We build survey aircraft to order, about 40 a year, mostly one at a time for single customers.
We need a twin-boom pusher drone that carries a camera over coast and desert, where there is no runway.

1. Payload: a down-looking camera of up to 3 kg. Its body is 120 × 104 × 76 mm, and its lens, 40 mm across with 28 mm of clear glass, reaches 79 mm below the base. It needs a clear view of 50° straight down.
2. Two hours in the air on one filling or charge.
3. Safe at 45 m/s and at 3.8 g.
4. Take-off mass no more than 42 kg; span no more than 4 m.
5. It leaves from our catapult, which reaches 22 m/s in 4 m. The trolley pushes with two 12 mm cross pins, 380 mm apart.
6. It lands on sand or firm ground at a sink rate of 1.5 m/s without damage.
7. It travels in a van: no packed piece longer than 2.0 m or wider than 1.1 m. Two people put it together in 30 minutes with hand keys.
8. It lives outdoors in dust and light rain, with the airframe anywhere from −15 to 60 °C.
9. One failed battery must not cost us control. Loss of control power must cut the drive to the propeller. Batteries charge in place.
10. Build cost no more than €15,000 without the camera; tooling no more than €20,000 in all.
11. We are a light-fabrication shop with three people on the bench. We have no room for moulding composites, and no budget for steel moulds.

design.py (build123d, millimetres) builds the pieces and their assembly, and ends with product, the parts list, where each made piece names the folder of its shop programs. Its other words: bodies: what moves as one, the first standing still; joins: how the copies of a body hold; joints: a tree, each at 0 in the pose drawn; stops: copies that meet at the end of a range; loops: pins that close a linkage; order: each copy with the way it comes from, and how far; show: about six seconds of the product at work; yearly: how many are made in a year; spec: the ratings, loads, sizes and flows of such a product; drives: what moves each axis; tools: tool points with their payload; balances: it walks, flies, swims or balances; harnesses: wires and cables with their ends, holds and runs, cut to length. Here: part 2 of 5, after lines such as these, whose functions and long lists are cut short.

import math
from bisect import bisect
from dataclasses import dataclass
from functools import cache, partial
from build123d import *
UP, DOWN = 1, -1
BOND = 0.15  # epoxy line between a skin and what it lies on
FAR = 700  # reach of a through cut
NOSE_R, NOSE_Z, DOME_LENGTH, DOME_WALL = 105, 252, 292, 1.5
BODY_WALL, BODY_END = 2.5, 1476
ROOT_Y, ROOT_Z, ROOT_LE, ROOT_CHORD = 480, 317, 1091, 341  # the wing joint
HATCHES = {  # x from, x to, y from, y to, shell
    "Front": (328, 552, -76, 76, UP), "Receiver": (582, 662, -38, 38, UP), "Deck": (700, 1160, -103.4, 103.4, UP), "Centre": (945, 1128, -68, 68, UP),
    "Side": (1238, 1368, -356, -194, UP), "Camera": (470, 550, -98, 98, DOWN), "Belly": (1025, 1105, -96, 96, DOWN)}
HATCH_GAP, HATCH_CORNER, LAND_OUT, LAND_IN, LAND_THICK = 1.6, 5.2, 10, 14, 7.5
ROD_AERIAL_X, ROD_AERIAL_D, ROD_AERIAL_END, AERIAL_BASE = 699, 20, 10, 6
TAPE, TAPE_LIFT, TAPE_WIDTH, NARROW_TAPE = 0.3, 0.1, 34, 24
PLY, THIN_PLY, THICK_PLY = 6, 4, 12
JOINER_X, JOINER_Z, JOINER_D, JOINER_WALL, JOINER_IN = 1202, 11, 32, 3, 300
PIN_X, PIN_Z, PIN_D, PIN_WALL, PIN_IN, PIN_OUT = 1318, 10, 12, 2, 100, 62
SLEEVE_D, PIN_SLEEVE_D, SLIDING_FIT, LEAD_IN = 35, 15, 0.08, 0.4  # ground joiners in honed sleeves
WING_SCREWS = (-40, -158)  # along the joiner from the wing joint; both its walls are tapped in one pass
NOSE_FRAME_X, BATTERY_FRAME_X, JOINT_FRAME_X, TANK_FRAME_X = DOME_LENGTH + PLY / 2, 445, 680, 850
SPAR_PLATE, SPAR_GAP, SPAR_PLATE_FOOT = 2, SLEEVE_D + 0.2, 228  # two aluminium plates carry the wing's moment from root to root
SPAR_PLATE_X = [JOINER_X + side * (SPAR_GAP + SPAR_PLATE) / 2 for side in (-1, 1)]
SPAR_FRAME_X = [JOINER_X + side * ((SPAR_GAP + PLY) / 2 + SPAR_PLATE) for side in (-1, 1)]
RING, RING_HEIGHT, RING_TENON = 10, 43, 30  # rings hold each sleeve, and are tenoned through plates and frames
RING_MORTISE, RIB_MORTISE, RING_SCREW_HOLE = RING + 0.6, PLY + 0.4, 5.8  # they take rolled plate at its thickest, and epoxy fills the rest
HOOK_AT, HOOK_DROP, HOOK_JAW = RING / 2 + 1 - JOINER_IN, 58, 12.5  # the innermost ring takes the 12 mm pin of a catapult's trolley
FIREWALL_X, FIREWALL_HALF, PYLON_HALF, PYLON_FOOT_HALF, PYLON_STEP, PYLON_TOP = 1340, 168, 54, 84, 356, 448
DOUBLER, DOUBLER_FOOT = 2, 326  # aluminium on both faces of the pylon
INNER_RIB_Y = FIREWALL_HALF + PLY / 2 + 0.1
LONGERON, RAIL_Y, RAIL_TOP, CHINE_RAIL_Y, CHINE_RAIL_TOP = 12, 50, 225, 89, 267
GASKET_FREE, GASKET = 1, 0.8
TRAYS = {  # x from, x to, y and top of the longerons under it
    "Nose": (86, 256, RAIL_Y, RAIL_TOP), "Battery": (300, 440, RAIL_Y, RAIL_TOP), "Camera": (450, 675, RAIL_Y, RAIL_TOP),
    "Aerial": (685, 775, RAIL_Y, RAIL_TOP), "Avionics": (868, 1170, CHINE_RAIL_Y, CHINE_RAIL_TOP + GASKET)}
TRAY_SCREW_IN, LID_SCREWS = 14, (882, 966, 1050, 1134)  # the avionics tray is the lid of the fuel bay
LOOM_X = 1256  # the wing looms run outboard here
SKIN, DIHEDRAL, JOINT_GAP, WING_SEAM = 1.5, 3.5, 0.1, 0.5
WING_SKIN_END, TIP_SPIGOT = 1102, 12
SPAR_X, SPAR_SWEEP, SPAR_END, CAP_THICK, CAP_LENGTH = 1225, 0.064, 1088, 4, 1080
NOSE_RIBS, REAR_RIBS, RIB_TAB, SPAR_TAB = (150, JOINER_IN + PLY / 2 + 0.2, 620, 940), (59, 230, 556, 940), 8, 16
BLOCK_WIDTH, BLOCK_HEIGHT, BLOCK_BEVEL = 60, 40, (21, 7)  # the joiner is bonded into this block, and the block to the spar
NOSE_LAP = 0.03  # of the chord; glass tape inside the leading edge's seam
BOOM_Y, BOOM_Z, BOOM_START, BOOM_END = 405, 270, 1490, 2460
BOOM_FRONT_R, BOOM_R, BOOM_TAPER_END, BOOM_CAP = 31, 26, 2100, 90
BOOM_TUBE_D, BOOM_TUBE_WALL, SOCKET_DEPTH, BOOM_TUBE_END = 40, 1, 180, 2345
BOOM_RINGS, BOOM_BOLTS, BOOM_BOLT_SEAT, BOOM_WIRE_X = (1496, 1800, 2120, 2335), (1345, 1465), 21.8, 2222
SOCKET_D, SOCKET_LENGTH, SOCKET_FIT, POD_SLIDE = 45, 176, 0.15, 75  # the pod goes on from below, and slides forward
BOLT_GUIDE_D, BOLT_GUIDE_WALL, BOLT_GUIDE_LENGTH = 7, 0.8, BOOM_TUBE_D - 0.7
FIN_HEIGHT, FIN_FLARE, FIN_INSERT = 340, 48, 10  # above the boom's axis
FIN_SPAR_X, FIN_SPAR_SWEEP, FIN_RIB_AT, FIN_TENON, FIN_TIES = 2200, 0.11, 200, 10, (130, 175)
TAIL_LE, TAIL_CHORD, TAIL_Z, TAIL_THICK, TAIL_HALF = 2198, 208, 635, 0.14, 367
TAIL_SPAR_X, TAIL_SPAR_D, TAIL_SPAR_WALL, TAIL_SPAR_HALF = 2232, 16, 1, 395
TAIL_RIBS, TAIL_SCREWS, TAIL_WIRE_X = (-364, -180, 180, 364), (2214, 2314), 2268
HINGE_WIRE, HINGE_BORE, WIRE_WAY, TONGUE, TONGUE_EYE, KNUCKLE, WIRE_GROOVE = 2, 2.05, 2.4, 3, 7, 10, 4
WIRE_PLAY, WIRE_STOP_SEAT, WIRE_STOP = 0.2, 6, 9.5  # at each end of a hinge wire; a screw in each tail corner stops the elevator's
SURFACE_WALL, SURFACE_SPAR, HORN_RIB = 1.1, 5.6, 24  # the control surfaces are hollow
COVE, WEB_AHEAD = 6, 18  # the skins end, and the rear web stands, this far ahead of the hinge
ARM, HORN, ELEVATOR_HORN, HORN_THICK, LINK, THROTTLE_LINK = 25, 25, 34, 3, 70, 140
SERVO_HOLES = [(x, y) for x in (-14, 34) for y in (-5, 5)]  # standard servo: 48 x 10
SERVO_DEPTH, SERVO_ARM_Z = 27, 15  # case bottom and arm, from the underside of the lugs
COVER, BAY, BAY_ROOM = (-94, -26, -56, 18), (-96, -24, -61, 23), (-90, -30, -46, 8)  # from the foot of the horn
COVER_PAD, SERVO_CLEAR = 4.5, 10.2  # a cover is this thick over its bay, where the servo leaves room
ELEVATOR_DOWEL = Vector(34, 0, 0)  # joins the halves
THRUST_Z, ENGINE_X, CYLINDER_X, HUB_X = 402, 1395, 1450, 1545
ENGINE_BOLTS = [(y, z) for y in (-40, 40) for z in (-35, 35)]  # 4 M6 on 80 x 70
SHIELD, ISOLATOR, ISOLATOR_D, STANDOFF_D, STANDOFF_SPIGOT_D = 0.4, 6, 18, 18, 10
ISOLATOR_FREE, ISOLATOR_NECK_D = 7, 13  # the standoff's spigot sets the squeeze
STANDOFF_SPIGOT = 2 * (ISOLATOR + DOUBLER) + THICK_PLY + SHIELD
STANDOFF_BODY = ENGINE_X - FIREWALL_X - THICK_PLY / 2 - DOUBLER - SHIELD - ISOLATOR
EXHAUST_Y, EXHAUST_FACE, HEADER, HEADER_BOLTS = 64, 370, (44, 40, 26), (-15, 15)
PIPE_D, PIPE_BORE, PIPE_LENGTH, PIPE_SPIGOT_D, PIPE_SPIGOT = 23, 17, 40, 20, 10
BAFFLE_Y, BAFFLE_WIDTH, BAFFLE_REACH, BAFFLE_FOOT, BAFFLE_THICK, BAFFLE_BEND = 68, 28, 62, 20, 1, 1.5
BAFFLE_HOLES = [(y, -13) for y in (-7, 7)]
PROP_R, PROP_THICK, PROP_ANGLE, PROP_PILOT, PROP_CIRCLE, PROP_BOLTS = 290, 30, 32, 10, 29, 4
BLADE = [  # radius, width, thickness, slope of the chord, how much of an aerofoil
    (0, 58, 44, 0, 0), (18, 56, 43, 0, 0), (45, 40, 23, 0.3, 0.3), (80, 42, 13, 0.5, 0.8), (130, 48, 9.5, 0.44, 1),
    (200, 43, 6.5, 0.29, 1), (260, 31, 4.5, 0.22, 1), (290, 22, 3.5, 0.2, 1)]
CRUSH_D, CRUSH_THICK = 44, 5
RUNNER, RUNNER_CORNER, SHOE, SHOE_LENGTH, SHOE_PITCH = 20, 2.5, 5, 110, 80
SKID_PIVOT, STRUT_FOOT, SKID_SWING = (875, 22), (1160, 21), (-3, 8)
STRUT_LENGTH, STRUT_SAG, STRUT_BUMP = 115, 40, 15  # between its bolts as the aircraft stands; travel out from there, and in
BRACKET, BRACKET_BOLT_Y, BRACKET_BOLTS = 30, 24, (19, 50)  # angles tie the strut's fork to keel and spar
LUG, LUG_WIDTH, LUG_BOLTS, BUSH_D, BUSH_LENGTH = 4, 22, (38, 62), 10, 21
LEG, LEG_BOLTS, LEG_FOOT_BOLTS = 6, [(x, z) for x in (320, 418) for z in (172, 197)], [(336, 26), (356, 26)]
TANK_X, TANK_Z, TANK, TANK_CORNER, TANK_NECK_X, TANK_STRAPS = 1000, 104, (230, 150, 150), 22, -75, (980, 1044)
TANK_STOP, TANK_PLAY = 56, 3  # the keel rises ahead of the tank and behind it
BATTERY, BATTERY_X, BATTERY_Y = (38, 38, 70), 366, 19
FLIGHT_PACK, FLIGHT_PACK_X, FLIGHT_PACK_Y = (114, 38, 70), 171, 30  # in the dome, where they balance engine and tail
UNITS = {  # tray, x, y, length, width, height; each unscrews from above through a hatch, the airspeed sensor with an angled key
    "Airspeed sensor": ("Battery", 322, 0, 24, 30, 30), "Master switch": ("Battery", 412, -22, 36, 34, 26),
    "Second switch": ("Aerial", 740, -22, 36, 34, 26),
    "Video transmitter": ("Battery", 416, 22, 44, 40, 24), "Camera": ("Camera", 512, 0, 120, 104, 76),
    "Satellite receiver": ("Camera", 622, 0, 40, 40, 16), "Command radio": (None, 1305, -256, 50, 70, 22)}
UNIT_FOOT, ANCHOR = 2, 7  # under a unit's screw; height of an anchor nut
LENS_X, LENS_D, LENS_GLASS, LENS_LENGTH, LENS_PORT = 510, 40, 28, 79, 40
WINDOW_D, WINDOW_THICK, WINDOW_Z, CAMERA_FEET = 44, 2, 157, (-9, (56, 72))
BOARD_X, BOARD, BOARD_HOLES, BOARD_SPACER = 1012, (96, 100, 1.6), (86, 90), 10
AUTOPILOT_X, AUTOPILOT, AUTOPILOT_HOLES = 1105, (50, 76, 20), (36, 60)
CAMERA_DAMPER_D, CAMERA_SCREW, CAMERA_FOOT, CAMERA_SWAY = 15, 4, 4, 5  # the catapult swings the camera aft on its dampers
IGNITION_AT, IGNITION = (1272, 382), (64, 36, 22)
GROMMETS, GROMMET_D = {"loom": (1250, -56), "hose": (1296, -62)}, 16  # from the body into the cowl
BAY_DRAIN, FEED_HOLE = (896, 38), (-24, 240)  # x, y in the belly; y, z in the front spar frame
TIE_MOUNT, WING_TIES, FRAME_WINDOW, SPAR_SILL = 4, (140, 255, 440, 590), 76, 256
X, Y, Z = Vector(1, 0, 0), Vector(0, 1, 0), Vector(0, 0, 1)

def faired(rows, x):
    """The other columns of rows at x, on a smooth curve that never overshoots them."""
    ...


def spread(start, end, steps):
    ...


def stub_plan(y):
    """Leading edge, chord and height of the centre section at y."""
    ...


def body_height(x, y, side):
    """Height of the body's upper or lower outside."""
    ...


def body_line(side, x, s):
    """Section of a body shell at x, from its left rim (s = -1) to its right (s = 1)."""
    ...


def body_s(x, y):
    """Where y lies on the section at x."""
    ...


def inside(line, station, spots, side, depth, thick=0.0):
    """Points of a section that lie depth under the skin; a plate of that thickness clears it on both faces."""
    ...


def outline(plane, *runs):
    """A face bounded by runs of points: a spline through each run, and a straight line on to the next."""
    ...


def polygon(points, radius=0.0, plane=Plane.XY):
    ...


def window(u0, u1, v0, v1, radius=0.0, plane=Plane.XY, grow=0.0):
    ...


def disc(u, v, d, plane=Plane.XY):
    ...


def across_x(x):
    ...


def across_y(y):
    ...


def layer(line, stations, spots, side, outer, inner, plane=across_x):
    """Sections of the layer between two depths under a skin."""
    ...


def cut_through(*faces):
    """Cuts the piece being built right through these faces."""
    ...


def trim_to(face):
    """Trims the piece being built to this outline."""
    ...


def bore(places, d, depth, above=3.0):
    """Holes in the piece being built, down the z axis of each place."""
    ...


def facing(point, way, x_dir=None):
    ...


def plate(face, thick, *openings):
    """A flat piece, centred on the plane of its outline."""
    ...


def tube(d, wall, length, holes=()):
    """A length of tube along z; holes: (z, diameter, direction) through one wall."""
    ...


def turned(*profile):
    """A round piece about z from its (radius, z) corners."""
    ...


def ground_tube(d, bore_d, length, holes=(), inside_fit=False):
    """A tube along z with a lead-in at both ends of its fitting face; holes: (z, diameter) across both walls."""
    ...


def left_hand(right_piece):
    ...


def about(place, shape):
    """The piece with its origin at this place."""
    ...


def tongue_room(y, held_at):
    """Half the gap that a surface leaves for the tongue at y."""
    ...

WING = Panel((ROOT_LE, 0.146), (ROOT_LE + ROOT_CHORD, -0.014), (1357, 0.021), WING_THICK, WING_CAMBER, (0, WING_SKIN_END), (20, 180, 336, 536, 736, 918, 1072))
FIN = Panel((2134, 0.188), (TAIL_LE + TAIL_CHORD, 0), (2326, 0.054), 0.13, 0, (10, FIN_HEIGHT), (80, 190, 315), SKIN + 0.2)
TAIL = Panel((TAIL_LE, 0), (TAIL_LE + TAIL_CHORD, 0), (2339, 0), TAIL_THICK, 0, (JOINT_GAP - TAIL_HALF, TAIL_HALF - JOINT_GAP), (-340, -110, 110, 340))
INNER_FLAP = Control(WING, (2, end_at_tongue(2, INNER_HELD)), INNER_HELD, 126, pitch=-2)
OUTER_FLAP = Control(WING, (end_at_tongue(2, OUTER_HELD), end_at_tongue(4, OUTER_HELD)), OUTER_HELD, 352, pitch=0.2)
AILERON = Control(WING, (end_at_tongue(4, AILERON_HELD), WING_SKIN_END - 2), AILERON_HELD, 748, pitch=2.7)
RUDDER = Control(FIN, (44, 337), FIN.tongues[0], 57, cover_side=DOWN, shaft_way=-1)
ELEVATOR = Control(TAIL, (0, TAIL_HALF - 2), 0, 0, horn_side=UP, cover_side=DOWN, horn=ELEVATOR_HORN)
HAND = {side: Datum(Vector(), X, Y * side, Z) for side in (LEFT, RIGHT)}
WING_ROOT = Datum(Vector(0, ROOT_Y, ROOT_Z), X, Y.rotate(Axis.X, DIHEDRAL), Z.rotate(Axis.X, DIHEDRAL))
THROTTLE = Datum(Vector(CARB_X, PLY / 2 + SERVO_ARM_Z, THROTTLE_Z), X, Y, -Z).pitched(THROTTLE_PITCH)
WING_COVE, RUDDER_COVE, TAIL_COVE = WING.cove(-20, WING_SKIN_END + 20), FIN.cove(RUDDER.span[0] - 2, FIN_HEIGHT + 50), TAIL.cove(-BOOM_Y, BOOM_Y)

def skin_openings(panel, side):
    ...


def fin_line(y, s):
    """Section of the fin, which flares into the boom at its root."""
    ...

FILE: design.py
def boom_radius(x):
    return max(BOOM_FRONT_R + (BOOM_R - BOOM_FRONT_R) * (x - BOOM_START) / (BOOM_TAPER_END - BOOM_START), BOOM_R)


@cache
def boom_body(depth, beyond=0.0):
    """Boom and fin as one solid, depth under their outside; it runs beyond their open ends."""
    start, cap = BOOM_START + JOINT_GAP - beyond, BOOM_END - BOOM_CAP
    halves = {y: inside(fin_line, y, spread(0, 1, 18), UP, depth) for y in spread(8, FIN_HEIGHT - JOINT_GAP + beyond, 42)}
    with BuildPart() as body:
        with BuildSketch():
            with BuildLine():
                Polyline((BOOM_END - depth, 0), (start, 0), (start, depth - boom_radius(start)), (BOOM_TAPER_END, depth - BOOM_R), (cap, depth - BOOM_R))
                EllipticalCenterArc((cap, 0), BOOM_CAP - depth, BOOM_R - depth, 270, arc_size=90)
            make_face()
        revolve(axis=Axis.X)
        loft([outline(across_y(y), run[:0:-1] + [(run[0][0], 0)] + [(x, -z) for x, z in run[1:]]) for y, run in halves.items()])
    return body.part


def boom_shell(side):
    with BuildPart() as shell:
        add(boom_body(0))
        add(boom_body(SKIN, 10), mode=Mode.SUBTRACT)
        cut_through(RUDDER_COVE, *skin_openings(FIN, side))
        split(bisect_by=Plane(Z * side * BOND / 2, z_dir=Z * side))
    return shell.part


def make_boom_left_shell():
    return boom_shell(UP)


def make_boom_right_shell():
    return boom_shell(DOWN)


# ======== Control surfaces

def control_section(panel, y):
    """A round nose about the hinge, and the tail of the aerofoil."""
    hinge = panel.hinge_point(y)
    upper, lower = ([(x, panel.height(x, y, side)) for x in spread(hinge.X + 1, panel.edge(y) + panel.chord(y), 6)] for side in (UP, DOWN))
    radius = (upper[0][1] - lower[0][1]) / 2 - 0.15
    nose = [(hinge.X - radius * math.sin(a), hinge.Z - radius * math.cos(a)) for a in spread(0.1, math.pi - 0.1, 10)]
    return outline(across_y(y), upper, lower[::-1], nose)


def control_surface(control):
    panel, datum = control.panel, control.datum()
    ends = [panel.hinge_datum(y) for y in control.span]
    slots = {y: tongue_room(y, control.held_at) for y in panel.tongues if control.span[0] < y < control.span[1]}
    with BuildPart() as surface:
        loft([control_section(panel, y) for y in (control.span[0] - 10, control.span[1] + 10)], ruled=True)
        split(bisect_by=Plane(ends[0].origin, z_dir=ends[0].y))
        split(bisect_by=Plane(ends[1].origin, z_dir=-ends[1].y))
        for way, end in zip((-1, 1), control.span):
            if abs(end - control.horn_at) > HORN_RIB:
                loft([rib_outline(panel, y, 0, panel.hinge_x(y) + SURFACE_SPAR, panel.edge(y) + panel.chord(y) - SURFACE_SPAR, across_y(y), SURFACE_WALL)
                      for y in (control.horn_at + way * HORN_RIB, end + way * 10)], ruled=True, mode=Mode.SUBTRACT)
        bore([facing(ends[1].origin, ends[1].y)], HINGE_BORE, FAR)
        cut_through(*(panel.hinge_datum(y).plan(-30, 4.5, -room, room) for y, room in slots.items()))
        for start, end in zip((-FAR, *panel.tongues), (*panel.tongues, 2 * FAR)):
            with Locations(panel.hinge_datum((start + end) / 2).place(Pos(WIRE_GROOVE / 2 - 10, 0, 0))):
                Box(20, end - start - 2 * KNUCKLE, WIRE_GROOVE, mode=Mode.SUBTRACT)  # the wire runs free between the knuckles
        with Locations(datum.place(Pos(17, 0, -15.9))):
            Box(22.4, HORN_THICK + 0.3, 30, mode=Mode.SUBTRACT)  # pocket for the horn
    return about(control.seat(), surface.part)


@cache
def make_right_inner_flap():
    return control_surface(INNER_FLAP)


@cache
def make_right_outer_flap():
    return control_surface(OUTER_FLAP)


@cache
def make_right_aileron():
    return control_surface(AILERON)


def make_left_inner_flap():
    return left_hand(make_right_inner_flap())


def make_left_outer_flap():
    return left_hand(make_right_outer_flap())


def make_left_aileron():
    return left_hand(make_right_aileron())


def make_rudder():
    return control_surface(RUDDER)


@cache
def make_right_elevator_half():
    with BuildPart() as half:
        add(control_surface(ELEVATOR))
        bore([facing(ELEVATOR_DOWEL, -Y)], 4.2, 21)
    return half.part


def make_left_elevator_half():
    return left_hand(make_right_elevator_half())


def blade_section(radius):
    """The axis of the propeller is z, and it pushes toward -z."""
    width, thickness, slope, foil = faired(BLADE, abs(radius))
    lead, points = math.copysign(1, radius), []
    for k in range(25):
        c, s = math.cos(k * math.pi / 12), math.sin(k * math.pi / 12)
        points.append((width / 2 * c, -lead * slope * width / 2 * c + thickness / 2 * (s * (1 + 0.4 * foil * lead * c) - 0.4 * foil * (s * s - 0.5))))
    return outline(across_x(radius), points[:13], points[12:])


def make_propeller():
    with BuildPart() as propeller:
        loft([blade_section(radius) for radius in spread(-PROP_R, PROP_R, 44)])
        for side in (UP, DOWN):
            split(bisect_by=Plane(Z * side * PROP_THICK / 2, z_dir=Z * -side))
        Hole(PROP_PILOT / 2)
        with PolarLocations(PROP_CIRCLE / 2, PROP_BOLTS, 45):
            Hole(5.2 / 2)
    return propeller.part


# ======== Frames, keels and trays

def frame_outline(x, thick, half=None):
    end = 0.985 if half is None else body_s(x, half)
    upper, lower = (inside(partial(body_line, side), x, spread(-end, end, 60), side, BODY_WALL + BOND, thick) for side in (UP, DOWN))
    return outline(Plane.YZ, upper, lower[::-1])


def longeron_holes(*rails):
    return [window(side * y - LONGERON / 2, side * y + LONGERON / 2, top - LONGERON, top, 0, Plane.YZ, 0.1) for y, top in rails for side in HAND]


def forward_frame(x, *openings):
    return plate(frame_outline(x, PLY), PLY, *longeron_holes((RAIL_Y, RAIL_TOP), (CHINE_RAIL_Y, CHINE_RAIL_TOP)), *openings)


def make_nose_frame():
    return forward_frame(NOSE_FRAME_X, window(-62, 62, 236, 322, 36, Plane.YZ))


def make_battery_frame():
    half = [(FRAME_WINDOW - 10, 236), (FRAME_WINDOW, 250), (FRAME_WINDOW, 280), (88, 288), (88, 400)]
    return forward_frame(BATTERY_FRAME_X, polygon(half + [(-y, z) for y, z in reversed(half)], 6, Plane.YZ))


def make_joint_frame():
    return forward_frame(JOINT_FRAME_X, window(-FRAME_WINDOW, FRAME_WINDOW, 236, 322, 26, Plane.YZ), window(-48, 48, 165, 200, 16, Plane.YZ))


def make_tank_frame():
    """Front wall of the fuel bay, open above it for the looms and the deck hatch."""
    half = [(FRAME_WINDOW, SPAR_SILL), (FRAME_WINDOW, 292), (124, 292), (124, 400)]
    return forward_frame(TANK_FRAME_X, polygon(half + [(-y, z) for y, z in reversed(half)], 6, Plane.YZ))


def boom_sleeve_z():
    """Height of the joiner's axis where it passes the boom rib."""
    return WING_ROOT.at(0, BOOM_Y - ROOT_Y + 0.5, JOINER_Z).Z


def mortise(y, z, width, tenon, plane):
    """The tenon bears on its top and bottom."""
    return window(y - width / 2, y + width / 2, z - tenon / 2 - 0.1, z + tenon / 2 + 0.1, 0, plane)


def spar_member(x, thick, *openings):
    """A frame or plate of the centre spar, from root to root, with mortises for the sleeve rings and the boom ribs."""
    tongue = RING_TENON if x < JOINER_X else RING_HEIGHT
    with BuildPart() as member:
        add(plate(frame_outline(x, thick, ROOT_Y + 10), thick, window(-FRAME_WINDOW, FRAME_WINDOW, SPAR_SILL, 318, 22, Plane.YZ), *openings))
        for side, hand in HAND.items():
            root = hand.carry(WING_ROOT)
            along = Plane(root.at(0, 0, JOINER_Z), x_dir=root.y, z_dir=X)
            cut_through(*(mortise(y, 0, RING_MORTISE, RING_TENON, along) for y in (*WING_SCREWS, HOOK_AT)),
                        mortise(side * BOOM_Y, boom_sleeve_z(), RIB_MORTISE, tongue, Plane.YZ))
            split(bisect_by=Plane(root.at(0, -PLY - 2 * JOINT_GAP, 0), z_dir=-root.y))
    return member.part


def bracket_bolts():
    return [(side * BRACKET_BOLT_Y, lug_eyes()[1][1] + up) for up in BRACKET_BOLTS for side in HAND]


def make_front_spar_frame():
    """Also the rear wall of the fuel bay."""
    return spar_member(SPAR_FRAME_X[0], PLY, *longeron_holes((CHINE_RAIL_Y, CHINE_RAIL_TOP)), disc(*FEED_HOLE, 6, Plane.YZ),
                       *(disc(*spot, 6.4, Plane.YZ) for spot in bracket_bolts()))


def make_rear_spar_frame():
    return spar_member(SPAR_FRAME_X[1], PLY, window(-66, 66, 130, SPAR_PLATE_FOOT, 30, Plane.YZ))


def make_front_spar_plate():
    """A post reaches down from it to the strut's brackets."""
    post, foot = BRACKET_BOLT_Y + 14, bracket_bolts()[0][1] - 14
    half = [(post, foot), (post, SPAR_PLATE_FOOT), (200, SPAR_PLATE_FOOT), (200, 0)]
    return spar_member(SPAR_PLATE_X[0], SPAR_PLATE, polygon(half + [(-y, z) for y, z in reversed(half)], 12, Plane.YZ),
                       disc(*FEED_HOLE, 12, Plane.YZ), *(disc(*spot, 6.4, Plane.YZ) for spot in bracket_bolts()))


def make_rear_spar_plate():
    return spar_member(SPAR_PLATE_X[1], SPAR_PLATE, window(-200, 200, 0, SPAR_PLATE_FOOT, 0, Plane.YZ))


def sleeve_ring(drop):
    """About the sleeve's axis; its body fills the gap between the spar plates, and reaches so far down."""
    half, tenon = SPAR_GAP / 2 - 0.05, SPAR_GAP / 2 + SPAR_PLATE + PLY - 0.2
    with BuildPart() as ring:
        add(plate(window(-half, half, -drop, RING_HEIGHT / 2, 2, Plane.XZ), RING))
        add(plate(window(-tenon, tenon, -RING_TENON / 2, RING_TENON / 2, 1, Plane.XZ), RING))
        cut_through(disc(0, 0, SLEEVE_D + 0.3, Plane.XZ))
    return ring.part


def make_sleeve_ring():
    with BuildPart() as ring:
        add(sleeve_ring(RING_HEIGHT / 2))
        Hole(RING_SCREW_HOLE / 2)  # the wing screw's head bears on its flat top
    return ring.part


def make_launch_hook():
    """The trolley pushes in the jaw, and the aircraft flies forward off it."""
    with BuildPart() as hook:
        add(sleeve_ring(HOOK_DROP + 16))
        cut_through(window(0, 40, -HOOK_DROP - HOOK_JAW / 2, -HOOK_DROP + HOOK_JAW / 2, 6, Plane.XZ))
    return hook.part


def engine_bolt_holes(d):
    return [disc(y, THRUST_Z + z, d, Plane.YZ) for y, z in ENGINE_BOLTS]


def baffle_screw_holes(d):
    return [disc(side * BAFFLE_Y + y, PYLON_STEP + z, d, Plane.YZ) for y, z in BAFFLE_HOLES for side in HAND]


def pylon_outline(foot):
    corners = [(PYLON_FOOT_HALF, foot), (PYLON_FOOT_HALF, PYLON_STEP), (PYLON_HALF, PYLON_STEP), (PYLON_HALF, PYLON_TOP - 6), (PYLON_HALF - 6, PYLON_TOP)]
    return polygon(corners + [(-y, z) for y, z in reversed(corners)], 4, Plane.YZ)


def make_firewall():
    with BuildPart() as firewall:
        add(plate(frame_outline(FIREWALL_X + THICK_PLY / 2, 0, FIREWALL_HALF + 10).translate(Z * BOND / 3), THICK_PLY))
        trim_to(window(-FIREWALL_HALF, FIREWALL_HALF, 0, FAR, 0, Plane.YZ))
        add(plate(pylon_outline(280), THICK_PLY))
        cut_through(*engine_bolt_holes(ISOLATOR_NECK_D), window(-52, 52, 190, 250, 22, Plane.YZ), *baffle_screw_holes(2.1))
    return firewall.part


def make_heat_shield():
    return plate(pylon_outline(332), SHIELD, *engine_bolt_holes(ISOLATOR_NECK_D + 0.5), *baffle_screw_holes(3.2))


def make_pylon_doubler():
    return plate(pylon_outline(DOUBLER_FOOT), DOUBLER, *engine_bolt_holes(ISOLATOR_NECK_D), *baffle_screw_holes(3.2))


def lengthwise(y, x0, x1, side, thick, bond=BOND):
    """The inside of a body shell from x0 to x1, for a plate that stands at y."""
    return inside(lambda across, x: (x, body_height(x, across, side)), y, spread(x0, x1, 20), side, BODY_WALL + bond, thick)


def lengthwise_plate(face, x0, x1, thick, *openings):
    with BuildPart() as piece:
        add(plate(face, thick, *openings))
        trim_to(window(x0 + 0.1, x1 - 0.1, 0, FAR, 0, Plane.XZ))
    return piece.part


def make_nose_keel():
    x0, x1, top = NOSE_FRAME_X + PLY / 2, BATTERY_FRAME_X - PLY / 2, RAIL_TOP - 14
    face = outline(Plane.XZ, lengthwise((LEG + THICK_PLY) / 2, x0 - 5, x1 + 5, DOWN, THICK_PLY + 2), [(x1 + 5, top)], [(x0 - 5, top)])
    return lengthwise_plate(face, x0, x1, THICK_PLY, *(disc(x, z, 6.4, Plane.XZ) for x, z in LEG_BOLTS), window(345, 393, 172, 194, 10, Plane.XZ))


def lug_eyes():
    return [SKID_PIVOT, (STRUT_FOOT[0], STRUT_FOOT[1] + STRUT_LENGTH)]


def make_main_keel():
    x0, x1, floor = TANK_FRAME_X + PLY / 2, SPAR_FRAME_X[0] - PLY / 2, TANK_Z - THIN_PLY
    (stop, post), top = (TANK_X + side * (TANK[0] / 2 + TANK_PLAY) for side in (-1, 1)), lug_eyes()[1][1] + LUG_BOLTS[1] + 16
    corners = [(x1 + 5, top), (post, top), (post, floor), (stop, floor), (stop, floor + TANK_STOP), (x0 - 5, floor + TANK_STOP)]
    face = outline(Plane.XZ, lengthwise(0, x0 - 5, x1 + 5, DOWN, THICK_PLY), *([corner] for corner in corners))
    hatch0, hatch1 = HATCHES["Belly"][0] - LAND_OUT - 1, HATCHES["Belly"][1] + LAND_OUT + 1
    clear = [(x, body_height(x, 0, DOWN) + rise) for x, rise in ((hatch0, -5), (hatch1, -5), (hatch1, 11), (hatch0, 11))]
    return lengthwise_plate(
        face, x0, x1, THICK_PLY, polygon(clear, 1, Plane.XZ), window(STRUT_FOOT[0] - 19, x1 + 20, 0, lug_eyes()[1][1] + 14, 8, Plane.XZ),
        *(disc(x, z + up, 6.4, Plane.XZ) for x, z in lug_eyes() for up in LUG_BOLTS),
        *(window(x - 9, x + 9, floor - 2, floor + 5, 1, Plane.XZ) for x in TANK_STRAPS))


def ignition_screws():
    return [(IGNITION_AT[0] + side * (IGNITION[0] / 2 - 8), IGNITION_AT[1]) for side in (-1, 1)]


def make_pylon_web():
    """Braces the firewall, and carries throttle servo and ignition box."""
    x0, x1 = SPAR_FRAME_X[1] + PLY / 2 + 0.1, FIREWALL_X - THICK_PLY / 2 - 0.1
    servo = Plane(THROTTLE.at(-THROTTLE_LINK, 0, 0), x_dir=THROTTLE.x, z_dir=Y)
    face = polygon([(x0, 320), (x0 + 50, 320), (x1, 270), (x1, PYLON_TOP), (x0 + 38, PYLON_TOP), (x0, 400)], 2, Plane.XZ)
    return plate(face, PLY, window(x1 - DOUBLER, x1 + 5, DOUBLER_FOOT - 0.2, FAR, 0, Plane.XZ),
                 window(-10, 30, -10, 10, 0, servo, 0.3), *(disc(x, y, 2.1, servo) for x, y in SERVO_HOLES),
                 *(disc(x, z, 3.4, Plane.XZ) for x, z in ignition_screws()))


def stub_rib_end(y):
    return sum(stub_plan(y)[:2]) - 18


def stub_rib(y, thick, *openings):
    x0, x1 = SPAR_FRAME_X[1] + PLY / 2, stub_rib_end(y)
    face = outline(Plane.XZ, *(lengthwise(y, x0 - 5, x1 + 5, side, thick, BOND / 3)[::side] for side in (UP, DOWN)))
    return lengthwise_plate(face, x0, x1, thick, *openings)


def stub_middle(x, y):
    return (body_height(x, y, UP) + body_height(x, y, DOWN)) / 2


def make_inner_rib():
    return stub_rib(INNER_RIB_Y, PLY, *(disc(x, stub_middle(x, INNER_RIB_Y), d, Plane.XZ) for x, d in ((LOOM_X + 4, 42), (1320, 30))))


def boom_rib_holes(y, loom):
    pin = WING_ROOT.at(PIN_X, y - ROOT_Y + 0.5, PIN_Z)
    return disc(LOOM_X, stub_middle(LOOM_X, BOOM_Y), loom, Plane.XZ), disc(pin.X, pin.Z, PIN_SLEEVE_D + 0.6, Plane.XZ)


def make_boom_rib():
    """Welded to the socket tube. Its tongue passes through the centre spar, and both wing sleeves pass through it."""
    x0, x1, foot, z = SPAR_FRAME_X[1] + PLY / 2, stub_rib_end(BOOM_Y), BOOM_Z + SOCKET_D / 2, boom_sleeve_z()
    with BuildPart() as rib:
        add(lengthwise_plate(outline(Plane.XZ, lengthwise(BOOM_Y, x0 - 5, x1 + 5, UP, PLY), [(x1 + 5, foot)], [(x0 - 5, foot)]), x0, x1, PLY))
        add(plate(window(JOINER_X - SPAR_GAP / 2 + 0.1, x0 + 5, z - RING_HEIGHT / 2, z + RING_HEIGHT / 2, 1, Plane.XZ), PLY))
        add(plate(window(SPAR_FRAME_X[0] - PLY / 2, JOINER_X, z - RING_TENON / 2, z + RING_TENON / 2, 1, Plane.XZ), PLY))
        cut_through(disc(JOINER_X, z, SLEEVE_D + 0.6, Plane.XZ), *boom_rib_holes(BOOM_Y, 28))
    return rib.part


BOOM_CHEEKS = {"Inner boom cheek": BOOM_Y - (PLY + THIN_PLY) / 2, "Outer boom cheek": BOOM_Y + (PLY + THIN_PLY) / 2}


def boom_cheek(name):
    """Widens the boom rib's bond to both skins, and keeps the loom off its metal edge."""
    return stub_rib(BOOM_CHEEKS[name], THIN_PLY, *boom_rib_holes(BOOM_CHEEKS[name], 24))


def make_inner_boom_cheek():
    return boom_cheek("Inner boom cheek")


def make_outer_boom_cheek():
    return boom_cheek("Outer boom cheek")


def socket_seats():
    return [facing((side * BOOM_BOLT_SEAT, 0, x - BOOM_START + SOCKET_DEPTH), X * side) for x in BOOM_BOLTS for side in HAND]


def make_socket_tube():
    """The two cross bolts draw its walls onto the boom tube."""
    with BuildPart() as socket:
        add(ground_tube(SOCKET_D, BOOM_TUBE_D + SOCKET_FIT, SOCKET_LENGTH, inside_fit=True))
        bore(socket_seats(), 5.3, 6)
        bore(socket_seats(), 11, 0)
    return socket.part


def make_strake_rib():
    x0, x1 = stub_plan(INNER_RIB_Y)[0] + 22, SPAR_FRAME_X[0] - PLY / 2
    face = outline(Plane.XZ, *(inside(lambda y, s: (x := x0 - 20 + s * s, body_height(x, y, side)), INNER_RIB_Y, spread(4, math.sqrt(x1 - x0 + 25), 20),
                                      side, BODY_WALL + JOINT_GAP, PLY)[::side] for side in (UP, DOWN)))
    return lengthwise_plate(face, x0, x1, PLY, *(disc(x, stub_middle(x, INNER_RIB_Y), 50, Plane.XZ) for x in spread(940, 1135, 3)))


def joint_line(side, y, s):
    """Section of the wing joint: the centre section inboard, the wing outboard."""
    if y > 0:
        return WING.line(side, y, s)
    lead, chord, _ = stub_plan(ROOT_Y + y)
    z = 0
    for _ in range(4):
        across = WING_ROOT.at(0, y, z).Y
        x = stub_plan(across)[0] + chord * s * s
        z += body_height(x, across, side) - WING_ROOT.at(x, y, z).Z
    return x, z


def make_stub_root_rib():
    upper, lower = (inside(partial(joint_line, side), -PLY / 2 - JOINT_GAP, spread(0, 0.96, 18), side, BODY_WALL + BOND, PLY) for side in (UP, DOWN))
    return plate(outline(Plane.XZ, upper[::-1] + lower[1:]), PLY, disc(JOINER_X, JOINER_Z, SLEEVE_D + 0.2, Plane.XZ),
                 disc(PIN_X, PIN_Z, PIN_SLEEVE_D + 0.2, Plane.XZ), window(LOOM_X - 17, LOOM_X + 17, 1, 25, 10, Plane.XZ))


def longeron(start, end, trays):
    with BuildPart() as piece:
        Box(end - start, LONGERON, LONGERON, align=(Align.MIN, Align.CENTER, Align.MAX))
        with Locations(*((x - start, 0, 0) for name in trays for x, _ in tray_screws(name)[::2])):
            Hole(2 / 2)
    return piece.part


def tray_screws(name):
    x0, x1, y, _ = TRAYS[name]
    return [(x, side * y) for x in (LID_SCREWS if name == "Avionics" else (x0 + TRAY_SCREW_IN, x1 - TRAY_SCREW_IN)) for side in HAND]


def make_tray_longeron():
    """Reaches out of the nose frame into the dome, and carries the flight packs there."""
    return longeron(TRAYS["Nose"][0], TANK_FRAME_X + PLY / 2, ("Nose", "Battery", "Camera", "Aerial"))


def make_chine_longeron():
    return longeron(DOME_LENGTH, SPAR_FRAME_X[0] + PLY / 2, ("Avionics",))


def make_bay_rail():
    """Across each end of the fuel bay's opening, between the chine longerons."""
    with BuildPart() as rail:
        Box(2 * CHINE_RAIL_Y - LONGERON - 0.2, LONGERON, LONGERON, align=(Align.MIN, Align.CENTER, Align.MAX))
    return rail.part


def bay_opening(radius):
    x0, x1, y, _ = TRAYS["Avionics"]
    return window(x0 + LONGERON, x1 - LONGERON, LONGERON / 2 - y, y - LONGERON / 2, radius)


def belly_half(x, z):
    """Half the width inside the lower shell at this height."""
    run = inside(partial(body_line, DOWN), x, spread(0, 0.95, 120), DOWN, BODY_WALL + BOND)
    (y0, z0), (y1, z1) = next(pair for pair in zip(run, run[1:]) if pair[1][1] > z)
    return y0 + (y1 - y0) * (z - z0) / (z1 - z0)


def make_bay_deck():
    """Shuts the fuel bay off from the electrics, from the longerons out to the skin."""
    edge = [(x, belly_half(x, CHINE_RAIL_TOP - LONGERON - THIN_PLY)) for x in spread(TANK_FRAME_X + PLY / 2 + 0.1, SPAR_FRAME_X[0] - PLY / 2 - 0.1, 40)]
    return plate(outline(Plane.XY, edge, [(x, -y) for x, y in reversed(edge)]), THIN_PLY, bay_opening(3))


def make_lid_seal():
    x0, x1, y, _ = TRAYS["Avionics"]
    return plate(window(x0, x1, -y - LONGERON / 2, y + LONGERON / 2, 5), GASKET_FREE, bay_opening(0), *(disc(*spot, 3.4) for spot in tray_screws("Avionics")))


def unit_screws(name):
    """About the middle of the unit: four under the camera, else two."""
    *_, length, width, _ = UNITS[name]
    return pattern(*CAMERA_FEET) if name == "Camera" else pattern(0, (length - 12, width - 16))[::3]


def unit_foot(name):
    """Its thickness under the unit's screws, and their size."""
    return (CAMERA_FOOT, CAMERA_SCREW) if name == "Camera" else (UNIT_FOOT, 3)


def pattern(x, pitches):
    return [(x + i * pitches[0] / 2, j * pitches[1] / 2) for i in (-1, 1) for j in (-1, 1)]


def tray(name, *openings):
    x0, x1, y, _ = TRAYS[name]
    holes = [disc(row[1] + u, row[2] + v, {3: 3.4, 4: 4.5}[unit_foot(unit)[1]]) for unit, row in UNITS.items() if row[0] == name for u, v in unit_screws(unit)]
    return plate(window(x0, x1, -y - LONGERON / 2, y + LONGERON / 2, 5), THIN_PLY, *(disc(*spot, 3.4) for spot in tray_screws(name)), *holes, *openings)

def make_nose_tray():
    slots = pattern(FLIGHT_PACK_X, (FLIGHT_PACK[0] + 4, 2 * FLIGHT_PACK_Y))
    return tray("Nose", *(window(x - 2, x + 2, y - 9, y + 9, 0.5) for x, y in slots))


def make_battery_tray():
    return tray("Battery", *(window(BATTERY_X - 9, BATTERY_X + 9, y - 2, y + 2, 0.5) for y in (side * (2 * BATTERY_Y + 2) for side in HAND)))


def make_camera_tray():
    """The camera slides forward in the slot, and lifts out through the front hatch."""
    return tray("Camera", window(LENS_X - 100, LENS_X + CAMERA_SWAY, 0, 0, LENS_D / 2 + 2, grow=LENS_D / 2 + 3))


def make_aerial_tray():
    return tray("Aerial", disc(ROD_AERIAL_X, 0, 6.5))


def make_avionics_tray():
    return tray("Avionics", *(disc(*spot, 3.4) for spot in pattern(BOARD_X, BOARD_HOLES) + pattern(AUTOPILOT_X, AUTOPILOT_HOLES)))


def make_tank_floor():
    half = [(TANK_X - 95, TANK[1] / 2), (TANK_STRAPS[1] + 14, TANK[1] / 2), (TANK_X + 95, 62)]
    return plate(polygon(half + [(x, -y) for x, y in reversed(half)], 10), THIN_PLY, *(disc(TANK_X, side * 34, 36) for side in HAND))


def make_joiner_sleeve():
    return ground_tube(SLEEVE_D, JOINER_D, JOINER_IN - JOINT_GAP, [(JOINER_IN + y, 5.3) for y in WING_SCREWS], inside_fit=True)


def make_rear_sleeve():
    return ground_tube(PIN_SLEEVE_D, PIN_D, PIN_IN - JOINT_GAP, inside_fit=True)


# ======== Inside the wings, booms and tail

def make_main_joiner():
    return ground_tube(JOINER_D - SLIDING_FIT, JOINER_D - 2 * JOINER_WALL, 2 * JOINER_IN, [(JOINER_IN + y, 5) for y in WING_SCREWS])


def make_rear_joiner():
    return ground_tube(PIN_D - SLIDING_FIT, PIN_D - 2 * PIN_WALL, PIN_IN + PIN_OUT)


def rib_outline(panel, y, thick, x0, x1, plane=Plane.XZ, depth=SKIN + BOND):
    """From x0, or from the leading edge, to x1."""
    upper, lower = (inside(partial(panel.line, side), y, panel.spots(y, x0, x1), side, depth, thick) for side in (UP, DOWN))
    for run in (upper, lower):
        run[0], run[-1] = (x0 or run[0][0], run[0][1]), (x1, run[-1][1])
    return outline(plane, upper[::-1], lower) if x0 else outline(plane, upper[::-1] + lower[1:])


def span_edges(panel, line, span, thick):
    """Straight lower and upper edge, as (y, z) at both ends, of a web that stands on this line."""
    edges = []
    for side in (DOWN, UP):
        run = inside(lambda aft, y: (y, panel.height(line[0] + line[1] * y + aft, y, side)), 0, spread(*span, 12), side, SKIN + BOND, thick)
        rise = (run[-1][1] - run[0][1]) / 12
        sag = max(side * (run[0][1] + rise * k - z) for k, (_, z) in enumerate(run))
        edges.append([(y, z - side * sag) for y, z in zip(span, (run[0][1], run[-1][1]))])
    return edges


def web_plane(line):
    return Plane((line[0], 0, 0), x_dir=(line[1], 1, 0), z_dir=(1, -line[1], 0))


def web_outline(panel, line, span, thick, less=0.0):
    lower, upper = span_edges(panel, line, span, thick)
    slant = math.hypot(1, line[1])
    return polygon([(y * slant, z + less) for y, z in lower] + [(y * slant, z - less) for y, z in reversed(upper)], plane=Plane.XZ)


def web_place(line):
    return facing((line[0], 0, 0), Z, (line[1], 1, 0))


def middle(panel, x, y):
    return (panel.height(x, y, UP) + panel.height(x, y, DOWN)) / 2


def rear_web(panel, span):
    stations = [((panel.hinge_datum(y).at(-WEB_AHEAD, 0, 0).Y) * math.hypot(1, panel.hinge[1]), panel.hinge_point(y).Z) for y in panel.tongues]
    slots = [window(u - TONGUE / 2, u + TONGUE / 2, z - TONGUE_EYE / 2, z + TONGUE_EYE / 2, 0, Plane.XZ, 0.1) for u, z in stations]
    return plate(web_outline(panel, panel.web_line(), span, THIN_PLY), THIN_PLY, *slots)


def web_front(panel, y):
    return panel.hinge_x(y) - WEB_AHEAD - THIN_PLY / 2 - 0.3


SPAR, SPAR_SPAN = (SPAR_X, SPAR_SWEEP), (PLY + 0.3, SPAR_END)
FIN_SPAR, FIN_SPAR_SPAN = (FIN_SPAR_X, FIN_SPAR_SWEEP), (14, FIN_HEIGHT - FIN_INSERT - 0.4)


def spar_x(y):
    return SPAR_X + SPAR_SWEEP * y


def spar_tab(y, u0, u1, grow=0.0):
    """A rib's tab, or its slot in the spar web."""
    z = middle(WING, spar_x(y), y)
    return window(u0, u1, z - RIB_TAB / 2, z + RIB_TAB / 2, 0, Plane.XZ, grow)


def make_spar_web():
    slant = math.hypot(1, SPAR_SWEEP)
    with BuildPart() as web:
        add(plate(web_outline(WING, SPAR, SPAR_SPAN, PLY, CAP_THICK + 0.05), PLY))
        add(plate(window(0.5, 2 * PLY, JOINER_Z - SPAR_TAB / 2, JOINER_Z + SPAR_TAB / 2, 0, Plane.XZ), PLY))  # into the root rib
        cut_through(*(spar_tab(y, y * slant - PLY / 2 - 0.2, y * slant + PLY / 2 + 0.2, 0.1) for y in {*NOSE_RIBS[1:], *REAR_RIBS}))
    return web.part


BLOCK_SEAT = Plane((spar_x(PLY) - PLY / 2 - 0.1, PLY + 0.1, JOINER_Z), x_dir=web_plane(SPAR).z_dir, z_dir=Z)
BLOCK_LENGTH = (JOINER_IN - PLY) * math.hypot(1, SPAR_SWEEP)


def block_section():
    half = [(0, BLOCK_HEIGHT / 2), (BLOCK_BEVEL[0] - BLOCK_WIDTH, BLOCK_HEIGHT / 2), (-BLOCK_WIDTH, BLOCK_HEIGHT / 2 - BLOCK_BEVEL[1])]
    return half + [(x, -z) for x, z in reversed(half)]


def block_mouth():
    return BLOCK_SEAT.location.inverse() * facing((JOINER_X, BLOCK_SEAT.origin.Y, JOINER_Z), -Y)


def make_joiner_block():
    """Lies along the front of the spar web, from the root rib to the joiner's end; y runs along the spar."""
    with BuildPart() as piece:
        extrude(Face(Wire.make_polygon([(x, x * SPAR_SWEEP, z) for x, z in block_section()])), BLOCK_LENGTH, dir=Y)
        bore([block_mouth()], JOINER_D, FAR)
    return piece.part


@cache
def make_right_nose_lap():
    def around(y, depth):
        upper, lower = (inside(partial(WING.line, side), y, spread(0, math.sqrt(NOSE_LAP), 5), side, depth) for side in (UP, DOWN))
        return upper[::-1] + lower[1:]

    with BuildPart() as lap:
        loft([outline(across_y(y), around(y, SKIN + TAPE_LIFT), around(y, SKIN + TAPE_LIFT + TAPE)[::-1]) for y in SPAR_SPAN], ruled=True)
    return lap.part


def make_left_nose_lap():
    return left_hand(make_right_nose_lap())


def spar_cap_places():
    ends = [[Vector(spar_x(y), y, z - side * CAP_THICK / 2) for y, z in edge] for side, edge in zip((DOWN, UP), span_edges(WING, SPAR, SPAR_SPAN, PLY))]
    return [facing((a + b) / 2, (b - a).cross(Z).cross(b - a), b - a) for a, b in ends]


def make_spar_cap():
    with BuildPart() as cap:
        Box(CAP_LENGTH, PLY, CAP_THICK)
    return cap.part


def make_wing_rear_web():
    return rear_web(WING, SPAR_SPAN)


def make_wing_root_rib():
    hinge = WING.hinge_point(PLY / 2)
    return plate(rib_outline(WING, PLY / 2, PLY, None, hinge.X - WEB_AHEAD + THIN_PLY / 2), PLY, disc(JOINER_X, JOINER_Z, JOINER_D + 0.2, Plane.XZ),
                 disc(PIN_X, PIN_Z, PIN_D + 0.2, Plane.XZ), window(LOOM_X - 10, LOOM_X + 10, 8, 18, 0, Plane.XZ, 0.1), disc(1135, 9, 22, Plane.XZ),
                 window(SPAR_X - PLY / 2, spar_x(PLY) + PLY / 2, JOINER_Z - SPAR_TAB / 2, JOINER_Z + SPAR_TAB / 2, 0, Plane.XZ, 0.1))


def nose_rib(y):
    """From the lap of the leading edge to the spar web, or to the joiner block."""
    end, x = spar_x(y) - PLY / 2 - 0.2, (WING.edge(y) + 1.4 * spar_x(y)) / 2.4
    lap = window(0, WING.edge(y) + NOSE_LAP * WING.chord(y) + 2.5, -50, 50, 0, Plane.XZ)
    if y < JOINER_IN:
        return plate(rib_outline(WING, y, PLY, None, end - BLOCK_WIDTH - 0.25), PLY, lap)
    with BuildPart() as rib:
        add(plate(rib_outline(WING, y, PLY, None, end), PLY, lap, disc(x, middle(WING, x, y), round(WING.chord(y) / 18), Plane.XZ)))
        add(plate(spar_tab(y, end - 1, spar_x(y) - 0.1), PLY))
    return rib.part


def rear_rib(y):
    d = round(WING.chord(y) / 14)
    x, lead = spar_x(y) + PLY + d / 2, INNER_FLAP.datum().at(10 - LINK, y - INNER_FLAP.horn_at, 0)
    holes = [disc(x, middle(WING, x, y), d, Plane.XZ)] + [disc(PIN_X, PIN_Z, PIN_D + 0.2, Plane.XZ), disc(lead.X, lead.Z, 13, Plane.XZ)] * (y < PIN_OUT)
    with BuildPart() as rib:
        add(plate(rib_outline(WING, y, PLY, spar_x(y) + PLY / 2 + 0.2, web_front(WING, y) + 0.15), PLY, *holes))
        add(plate(spar_tab(y, spar_x(y) + 0.1, spar_x(y) + PLY / 2 + 1), PLY))
    return rib.part


def make_nose_rib_a():
    return nose_rib(NOSE_RIBS[0])


def make_nose_rib_b():
    return nose_rib(NOSE_RIBS[1])


def make_nose_rib_c():
    return nose_rib(NOSE_RIBS[2])


def make_nose_rib_d():
    return nose_rib(NOSE_RIBS[3])


def make_rear_rib_a():
    return rear_rib(REAR_RIBS[0])


def make_rear_rib_b():
    return rear_rib(REAR_RIBS[1])


def make_rear_rib_c():
    return rear_rib(REAR_RIBS[2])


def make_rear_rib_d():
    return rear_rib(REAR_RIBS[3])


def boom_tube_holes():
    start = BOOM_START - SOCKET_DEPTH
    return [(x - start, BOLT_GUIDE_D + 0.1, Y * side) for x in BOOM_BOLTS for side in HAND] + [(BOOM_WIRE_X - start, GROMMET_D, X)]


def make_boom_tube():
    return tube(BOOM_TUBE_D, BOOM_TUBE_WALL, BOOM_TUBE_END - BOOM_START + SOCKET_DEPTH, boom_tube_holes())


def make_bolt_guide():
    """Bonded across the boom tube, so that a bolt never meets the loom."""
    return tube(BOLT_GUIDE_D, BOLT_GUIDE_WALL, BOLT_GUIDE_LENGTH)


def make_boom_grommet():
    """As it sits in the wall of the boom tube, whose axis is z."""
    with BuildPart() as grommet:
        with Locations((0, 0, -GROMMET_D)):
            add(tube(BOOM_TUBE_D + 3, BOOM_TUBE_WALL + 3, 2 * GROMMET_D))
            add(tube(BOOM_TUBE_D, BOOM_TUBE_WALL, 2 * GROMMET_D, [(GROMMET_D, GROMMET_D, X)]), mode=Mode.SUBTRACT)
        extrude(disc(0, 0, GROMMET_D + 4, Plane.YZ) - disc(0, 0, GROMMET_D - 3, Plane.YZ), BOOM_TUBE_D, dir=X, mode=Mode.INTERSECT)
    return grommet.part


def boom_ring(x):
    return plate(disc(0, 0, round(2 * (boom_radius(x) - SKIN - BOND), 1)), THIN_PLY, disc(0, 0, BOOM_TUBE_D + 0.2))


def make_front_boom_ring():
    return boom_ring(BOOM_RINGS[0])


def make_middle_boom_ring():
    return boom_ring(BOOM_RINGS[1])


def make_rear_boom_ring():
    return boom_ring(BOOM_RINGS[2])


def fin_foot(thick, sweep):
    """Gives the web being built an eye that is bonded round the boom tube."""
    lean, r = sweep * (thick / 2 + 1.5), BOOM_TUBE_D / 2 + 0.1
    add(plate(disc(0, 0, 2 * (BOOM_R - SKIN - BOND) - sweep * thick, Plane.XZ), thick))
    cut_through(window(-r - lean, r + lean, -r, r, r - 0.1, Plane.XZ))


def make_fin_spar():
    """One piece of metal from the boom tube to the fin insert."""
    top = FIN_SPAR_SPAN[1] * math.hypot(1, FIN_SPAR_SWEEP)
    with BuildPart() as spar:
        add(plate(web_outline(FIN, FIN_SPAR, FIN_SPAR_SPAN, PLY), PLY))
        add(plate(window(top - 2, top + 8, -FIN_TENON / 2, FIN_TENON / 2, 1, Plane.XZ), PLY))
        fin_foot(PLY, FIN_SPAR_SWEEP)
        bars = (26, 78, *FIN_TIES, 226, 277, 328)
        cut_through(*(window(start + 7, end - 7, -7.5, 7.5, 7, Plane.XZ) for start, end in zip(bars, bars[1:])))
    return spar.part


def make_fin_rear_web():
    with BuildPart() as web:
        add(rear_web(FIN, (FIN_SPAR_SPAN[0], FIN_HEIGHT - 0.5)))
        fin_foot(THIN_PLY, FIN.hinge[1])
    return web.part


def make_fin_rib():
    x = FIN_SPAR_X + FIN_SPAR_SWEEP * FIN_RIB_AT + PLY / 2 + 0.4
    return plate(rib_outline(FIN, FIN_RIB_AT, PLY, x, web_front(FIN, FIN_RIB_AT)), PLY, disc(x + 17, 0, 14, Plane.XZ))


def make_fin_insert():
    y = FIN_HEIGHT - FIN_INSERT / 2
    spar = FIN_SPAR_X + FIN_SPAR_SWEEP * y
    return plate(rib_outline(FIN, y, FIN_INSERT, None, web_front(FIN, y)), FIN_INSERT, window(spar - 3.6, spar + 3.6, -FIN_TENON / 2, FIN_TENON / 2, 0, Plane.XZ, 0.1),
                 *(disc(x, 0, 5, Plane.XZ) for x in TAIL_SCREWS), disc(TAIL_WIRE_X, 0, 12, Plane.XZ))  # 2 M5, 100 apart


def make_tail_spar():
    return tube(TAIL_SPAR_D, TAIL_SPAR_WALL, 2 * TAIL_SPAR_HALF)


def make_tail_rib():
    return plate(rib_outline(TAIL, 0, PLY, None, web_front(TAIL, 0) + 0.2), PLY, disc(TAIL_SPAR_X, 0, TAIL_SPAR_D + 0.2, Plane.XZ), disc(TAIL_WIRE_X, 0, 14, Plane.XZ))


def make_tail_rear_web():
    return rear_web(TAIL, (0.2 - TAIL_HALF, TAIL_HALF - 0.2))


# ======== Hinges, horns and servo bays

def make_hinge_tongue():
    """Goes through its slot from the front of the rear web, where its head keeps it from pulling out."""
    shoulder = -THIN_PLY / 2 - WEB_AHEAD - 0.05
    corners = [(shoulder - 2.5, 5.5), (shoulder, 5.5), (shoulder, TONGUE_EYE / 2), (shoulder + THIN_PLY + 2, TONGUE_EYE / 2), (0, 2.5)]
    with BuildPart() as tongue:
        with BuildSketch(Plane.XZ):
            Polygon(*[(x, -z) for x, z in corners], *reversed(corners), align=None)
            Circle(TONGUE_EYE / 2)
            Circle(HINGE_BORE / 2, mode=Mode.SUBTRACT)
        extrude(amount=TONGUE / 2, both=True)
    return tongue.part


WIRE_SPANS = {  # between the faces that keep each hinge wire in; it is drawn out to change a surface
    WING: (0, WING_SKIN_END), FIN: (BOOM_TUBE_D / 2, FIN_HEIGHT), TAIL: tuple(side * (BOOM_Y + WIRE_STOP_SEAT - WIRE_STOP) for side in HAND)}


def hinge_wire(panel):
    start, end = (panel.hinge_point(y) for y in WIRE_SPANS[panel])
    with BuildPart() as wire:
        Cylinder(HINGE_WIRE / 2, round((end - start).length - 2 * WIRE_PLAY, 1), align=(Align.CENTER, Align.CENTER, Align.MIN))
        chamfer(wire.edges().filter_by(GeomType.CIRCLE), LEAD_IN)
    return wire.part


def make_wing_hinge_wire():
    return hinge_wire(WING)


def make_rudder_hinge_wire():
    return hinge_wire(FIN)


def make_elevator_hinge_wire():
    return hinge_wire(TAIL)


def horn(reach):
    with BuildPart() as piece:
        with BuildSketch(Plane.XZ):
            Polygon((6, -1), (6, -14), (-2.5, 3 - reach), (2.5, -3.5 - reach), (28, -9), (28, -1), align=None)
            with Locations((0, -reach)):
                Circle(4.5)
                Circle(3 / 2, mode=Mode.SUBTRACT)
        extrude(amount=HORN_THICK / 2, both=True)
    return piece.part


def make_horn():
    return horn(HORN)


def make_elevator_horn():
    return horn(ELEVATOR_HORN)


@cache
def servo_frame(control):
    """A box between the skins, on which the cover lies"""
    datum = control.datum()
    with BuildPart() as frame:
        add(control.panel.core(SKIN + 0.1))
        trim_to(datum.plan(*BAY, 3))
        cut_through(datum.plan(*BAY_ROOM, 1))
        bore([datum.place(facing((10 - LINK, BAY[2], 0), -Y))], 13, 16)  # for the lead
        bore(control.cover_screws(), 1.7, 9)
    return about(control.seat(), frame.part)


@cache
def servo_cover(control):
    """A piece of the skin, with a pad that takes the servo's torque and two posts for its lugs."""
    datum, side, panel = control.datum(), control.cover_side, control.panel
    toward = -side * control.horn_side
    seat = -SERVO_ARM_Z - 0.05
    post = [(seat, -9), (seat - 9, -9), (-44, 11), (-44, 50), (seat, 50)]
    x0, x1, y0, y1 = (size + play for size, play in zip(BAY_ROOM, (1.5, -1.5, 0.5, -0.5)))
    rear = datum.at(x1, 0, 0)
    floor = max(abs(panel.height(rear.X, rear.Y, side) - rear.Z) - COVER_PAD, SERVO_CLEAR)
    with BuildPart() as cover:
        extrude(Face(Wire.make_polygon([datum.at(x0, y, toward * z) for y, z in ((y0, floor), (y1, floor), (y1, 50), (y0, 50))])), x1 - x0, dir=datum.x)
        for x in (-18, 30.3):
            extrude(Face(Wire.make_polygon([datum.at(x - LINK, y, toward * z) for y, z in post])), 7.7, dir=datum.x)
        add(panel.core(SKIN / 2), mode=Mode.INTERSECT)
        loft(layer(partial(panel.line, side), panel.span, spread(0, 1, 18), side, 0, SKIN, across_y), ruled=True)
        trim_to(datum.plan(*COVER, 4))
        bore([datum.place(facing((x - LINK, -SERVO_ARM_Z, z), Y)) for x, z in SERVO_HOLES], 2.3, 8.5, above=0.5)
        bore(control.cover_screws(), 2.5, 2 * SKIN)
        if side == control.horn_side:
            cut_through(control.arm_slot())
    return about(control.seat(), cover.part)


def make_right_inner_flap_frame():
    return servo_frame(INNER_FLAP)


def make_right_outer_flap_frame():
    return servo_frame(OUTER_FLAP)


def make_right_aileron_frame():
    return servo_frame(AILERON)


def make_left_inner_flap_frame():
    return left_hand(servo_frame(INNER_FLAP))


def make_left_outer_flap_frame():
    return left_hand(servo_frame(OUTER_FLAP))


def make_left_aileron_frame():
    return left_hand(servo_frame(AILERON))


def make_rudder_frame():
    return servo_frame(RUDDER)


def make_elevator_frame():
    return servo_frame(ELEVATOR)


def make_right_inner_flap_cover():
    return servo_cover(INNER_FLAP)


def make_right_outer_flap_cover():
    return servo_cover(OUTER_FLAP)


def make_right_aileron_cover():
    return servo_cover(AILERON)


def make_left_inner_flap_cover():
    return left_hand(servo_cover(INNER_FLAP))


def make_left_outer_flap_cover():
    return left_hand(servo_cover(OUTER_FLAP))


def make_left_aileron_cover():
    return left_hand(servo_cover(AILERON))


def make_rudder_cover():
    return servo_cover(RUDDER)


def make_elevator_cover():
    return servo_cover(ELEVATOR)


BLISTER = [(-93, 8, 27), (-85, 11, 32), (-70, 12, 34), (-48, 11, 32)]  # x from the hinge, half width, height over the chord plane


def blister_sections(less, beyond):
    datum, sections = RUDDER.datum(), []
    for x in spread(BLISTER[0][0] + less, BLISTER[-1][0] + beyond, 6):
        half, height = faired(BLISTER, x)
        arch = [((half - less) * math.sin(a), 8 + (height - less - 8) * math.cos(a)) for a in spread(-math.pi / 2, math.pi / 2, 10)]
        sections.append(outline(Plane(datum.at(x, 4, 0), x_dir=datum.y, z_dir=datum.z.cross(datum.y)), arch))
    return sections


def make_arm_blister():
    with BuildPart() as hollow:
        loft(blister_sections(1.2, 1))
        bore(RUDDER.cover_screws(), 8.2, 2, above=30)
    with BuildPart() as blister:
        loft(blister_sections(0, 0))
        add(hollow.part, mode=Mode.SUBTRACT)
        add(FIN.core(-0.1), mode=Mode.SUBTRACT)
        bore(RUDDER.cover_screws(), 6, 2, above=30)  # clears the cover's screw and its driver
        bore([RUDDER.datum().place(facing((-LINK, 8, -ARM), Y))], 6.5, 0, above=20)  # for the link's screw, in the underside
    return about(RUDDER.seat(), blister.part)


# ======== Engine fittings

def make_engine_standoff():
    body, spigot, hole = STANDOFF_D / 2, STANDOFF_SPIGOT_D / 2, 6.4 / 2
    return turned((hole, -STANDOFF_BODY), (body - 0.5, -STANDOFF_BODY), (body, 0.5 - STANDOFF_BODY), (body, -0.5), (body - 0.5, 0), (spigot, 0),
                  (spigot, STANDOFF_SPIGOT - 0.5), (spigot - 0.5, STANDOFF_SPIGOT), (hole, STANDOFF_SPIGOT))


def make_crush_plate():
    with BuildPart() as crush:
        add(turned((PROP_PILOT / 2 + 0.1, 0), (CRUSH_D / 2, 0), (CRUSH_D / 2, CRUSH_THICK - 1), (CRUSH_D / 2 - 1, CRUSH_THICK), (PROP_PILOT / 2 + 0.1, CRUSH_THICK)))
        with PolarLocations(PROP_CIRCLE / 2, PROP_BOLTS, 45):
            Hole(5.3 / 2)
    return crush.part


HEADER_PORT, HEADER_SCREWS = 17, [(0, y) for y in HEADER_BOLTS]


def make_exhaust_header():
    """Its face lies under the cylinder's port at z = 0, and turns the gas aft."""
    length, width, height = HEADER
    with BuildPart() as header:
        with BuildSketch():
            RectangleRounded(length, width, 6)
        extrude(amount=-height)
        Hole(HEADER_PORT / 2, height - 4)
        with Locations(*HEADER_SCREWS):
            Hole(4.3 / 2)
        with Locations(facing((length / 2, 0, -height / 2), X)):
            CounterBoreHole(PIPE_BORE / 2 - 0.5, PIPE_SPIGOT_D / 2, PIPE_SPIGOT, length / 2)
    return header.part


def make_exhaust_pipe():
    spigot = PIPE_SPIGOT_D / 2 - 0.05
    return turned((PIPE_BORE / 2, -PIPE_LENGTH), (PIPE_D / 2 - 0.5, -PIPE_LENGTH), (PIPE_D / 2, 0.5 - PIPE_LENGTH), (PIPE_D / 2, 0), (spigot, 0),
                  (spigot, PIPE_SPIGOT - 1), (spigot - 0.5, PIPE_SPIGOT - 0.5), (PIPE_BORE / 2, PIPE_SPIGOT - 0.5))


def make_cooling_baffle():
    """Keeps the cooling air up at the fins"""
    with BuildPart() as baffle:
        with BuildSketch(Plane.XZ) as side:
            Polygon((0, -BAFFLE_FOOT), (BAFFLE_THICK, -BAFFLE_FOOT), (BAFFLE_THICK, -BAFFLE_THICK), (BAFFLE_REACH, -BAFFLE_THICK), (BAFFLE_REACH, 0), (0, 0), align=None)
            fillet(side.vertices().sort_by_distance((BAFFLE_THICK, -BAFFLE_THICK, 0))[0], BAFFLE_BEND)
            fillet(side.vertices().sort_by_distance((0, 0, 0))[0], BAFFLE_BEND + BAFFLE_THICK)
        extrude(amount=BAFFLE_WIDTH / 2, both=True)
        bore([facing((BAFFLE_THICK, y, z), X) for y, z in BAFFLE_HOLES], 3.2, 2)
    return baffle.part


# ======== Skids

def shoe_screws(sole):
    return [facing((sole + side * SHOE_PITCH / 2, 0, SHOE), -Z) for side in (-1, 1)]


def runner(corners, bolts, sole):
    with BuildPart() as piece:
        add(plate(polygon(corners, RUNNER_CORNER, Plane.XZ), RUNNER, *(disc(x, z, 6.2, Plane.XZ) for x, z in bolts)))
        bore(shoe_screws(sole), 4, 11)  # M4 for the shoe
    return piece.part
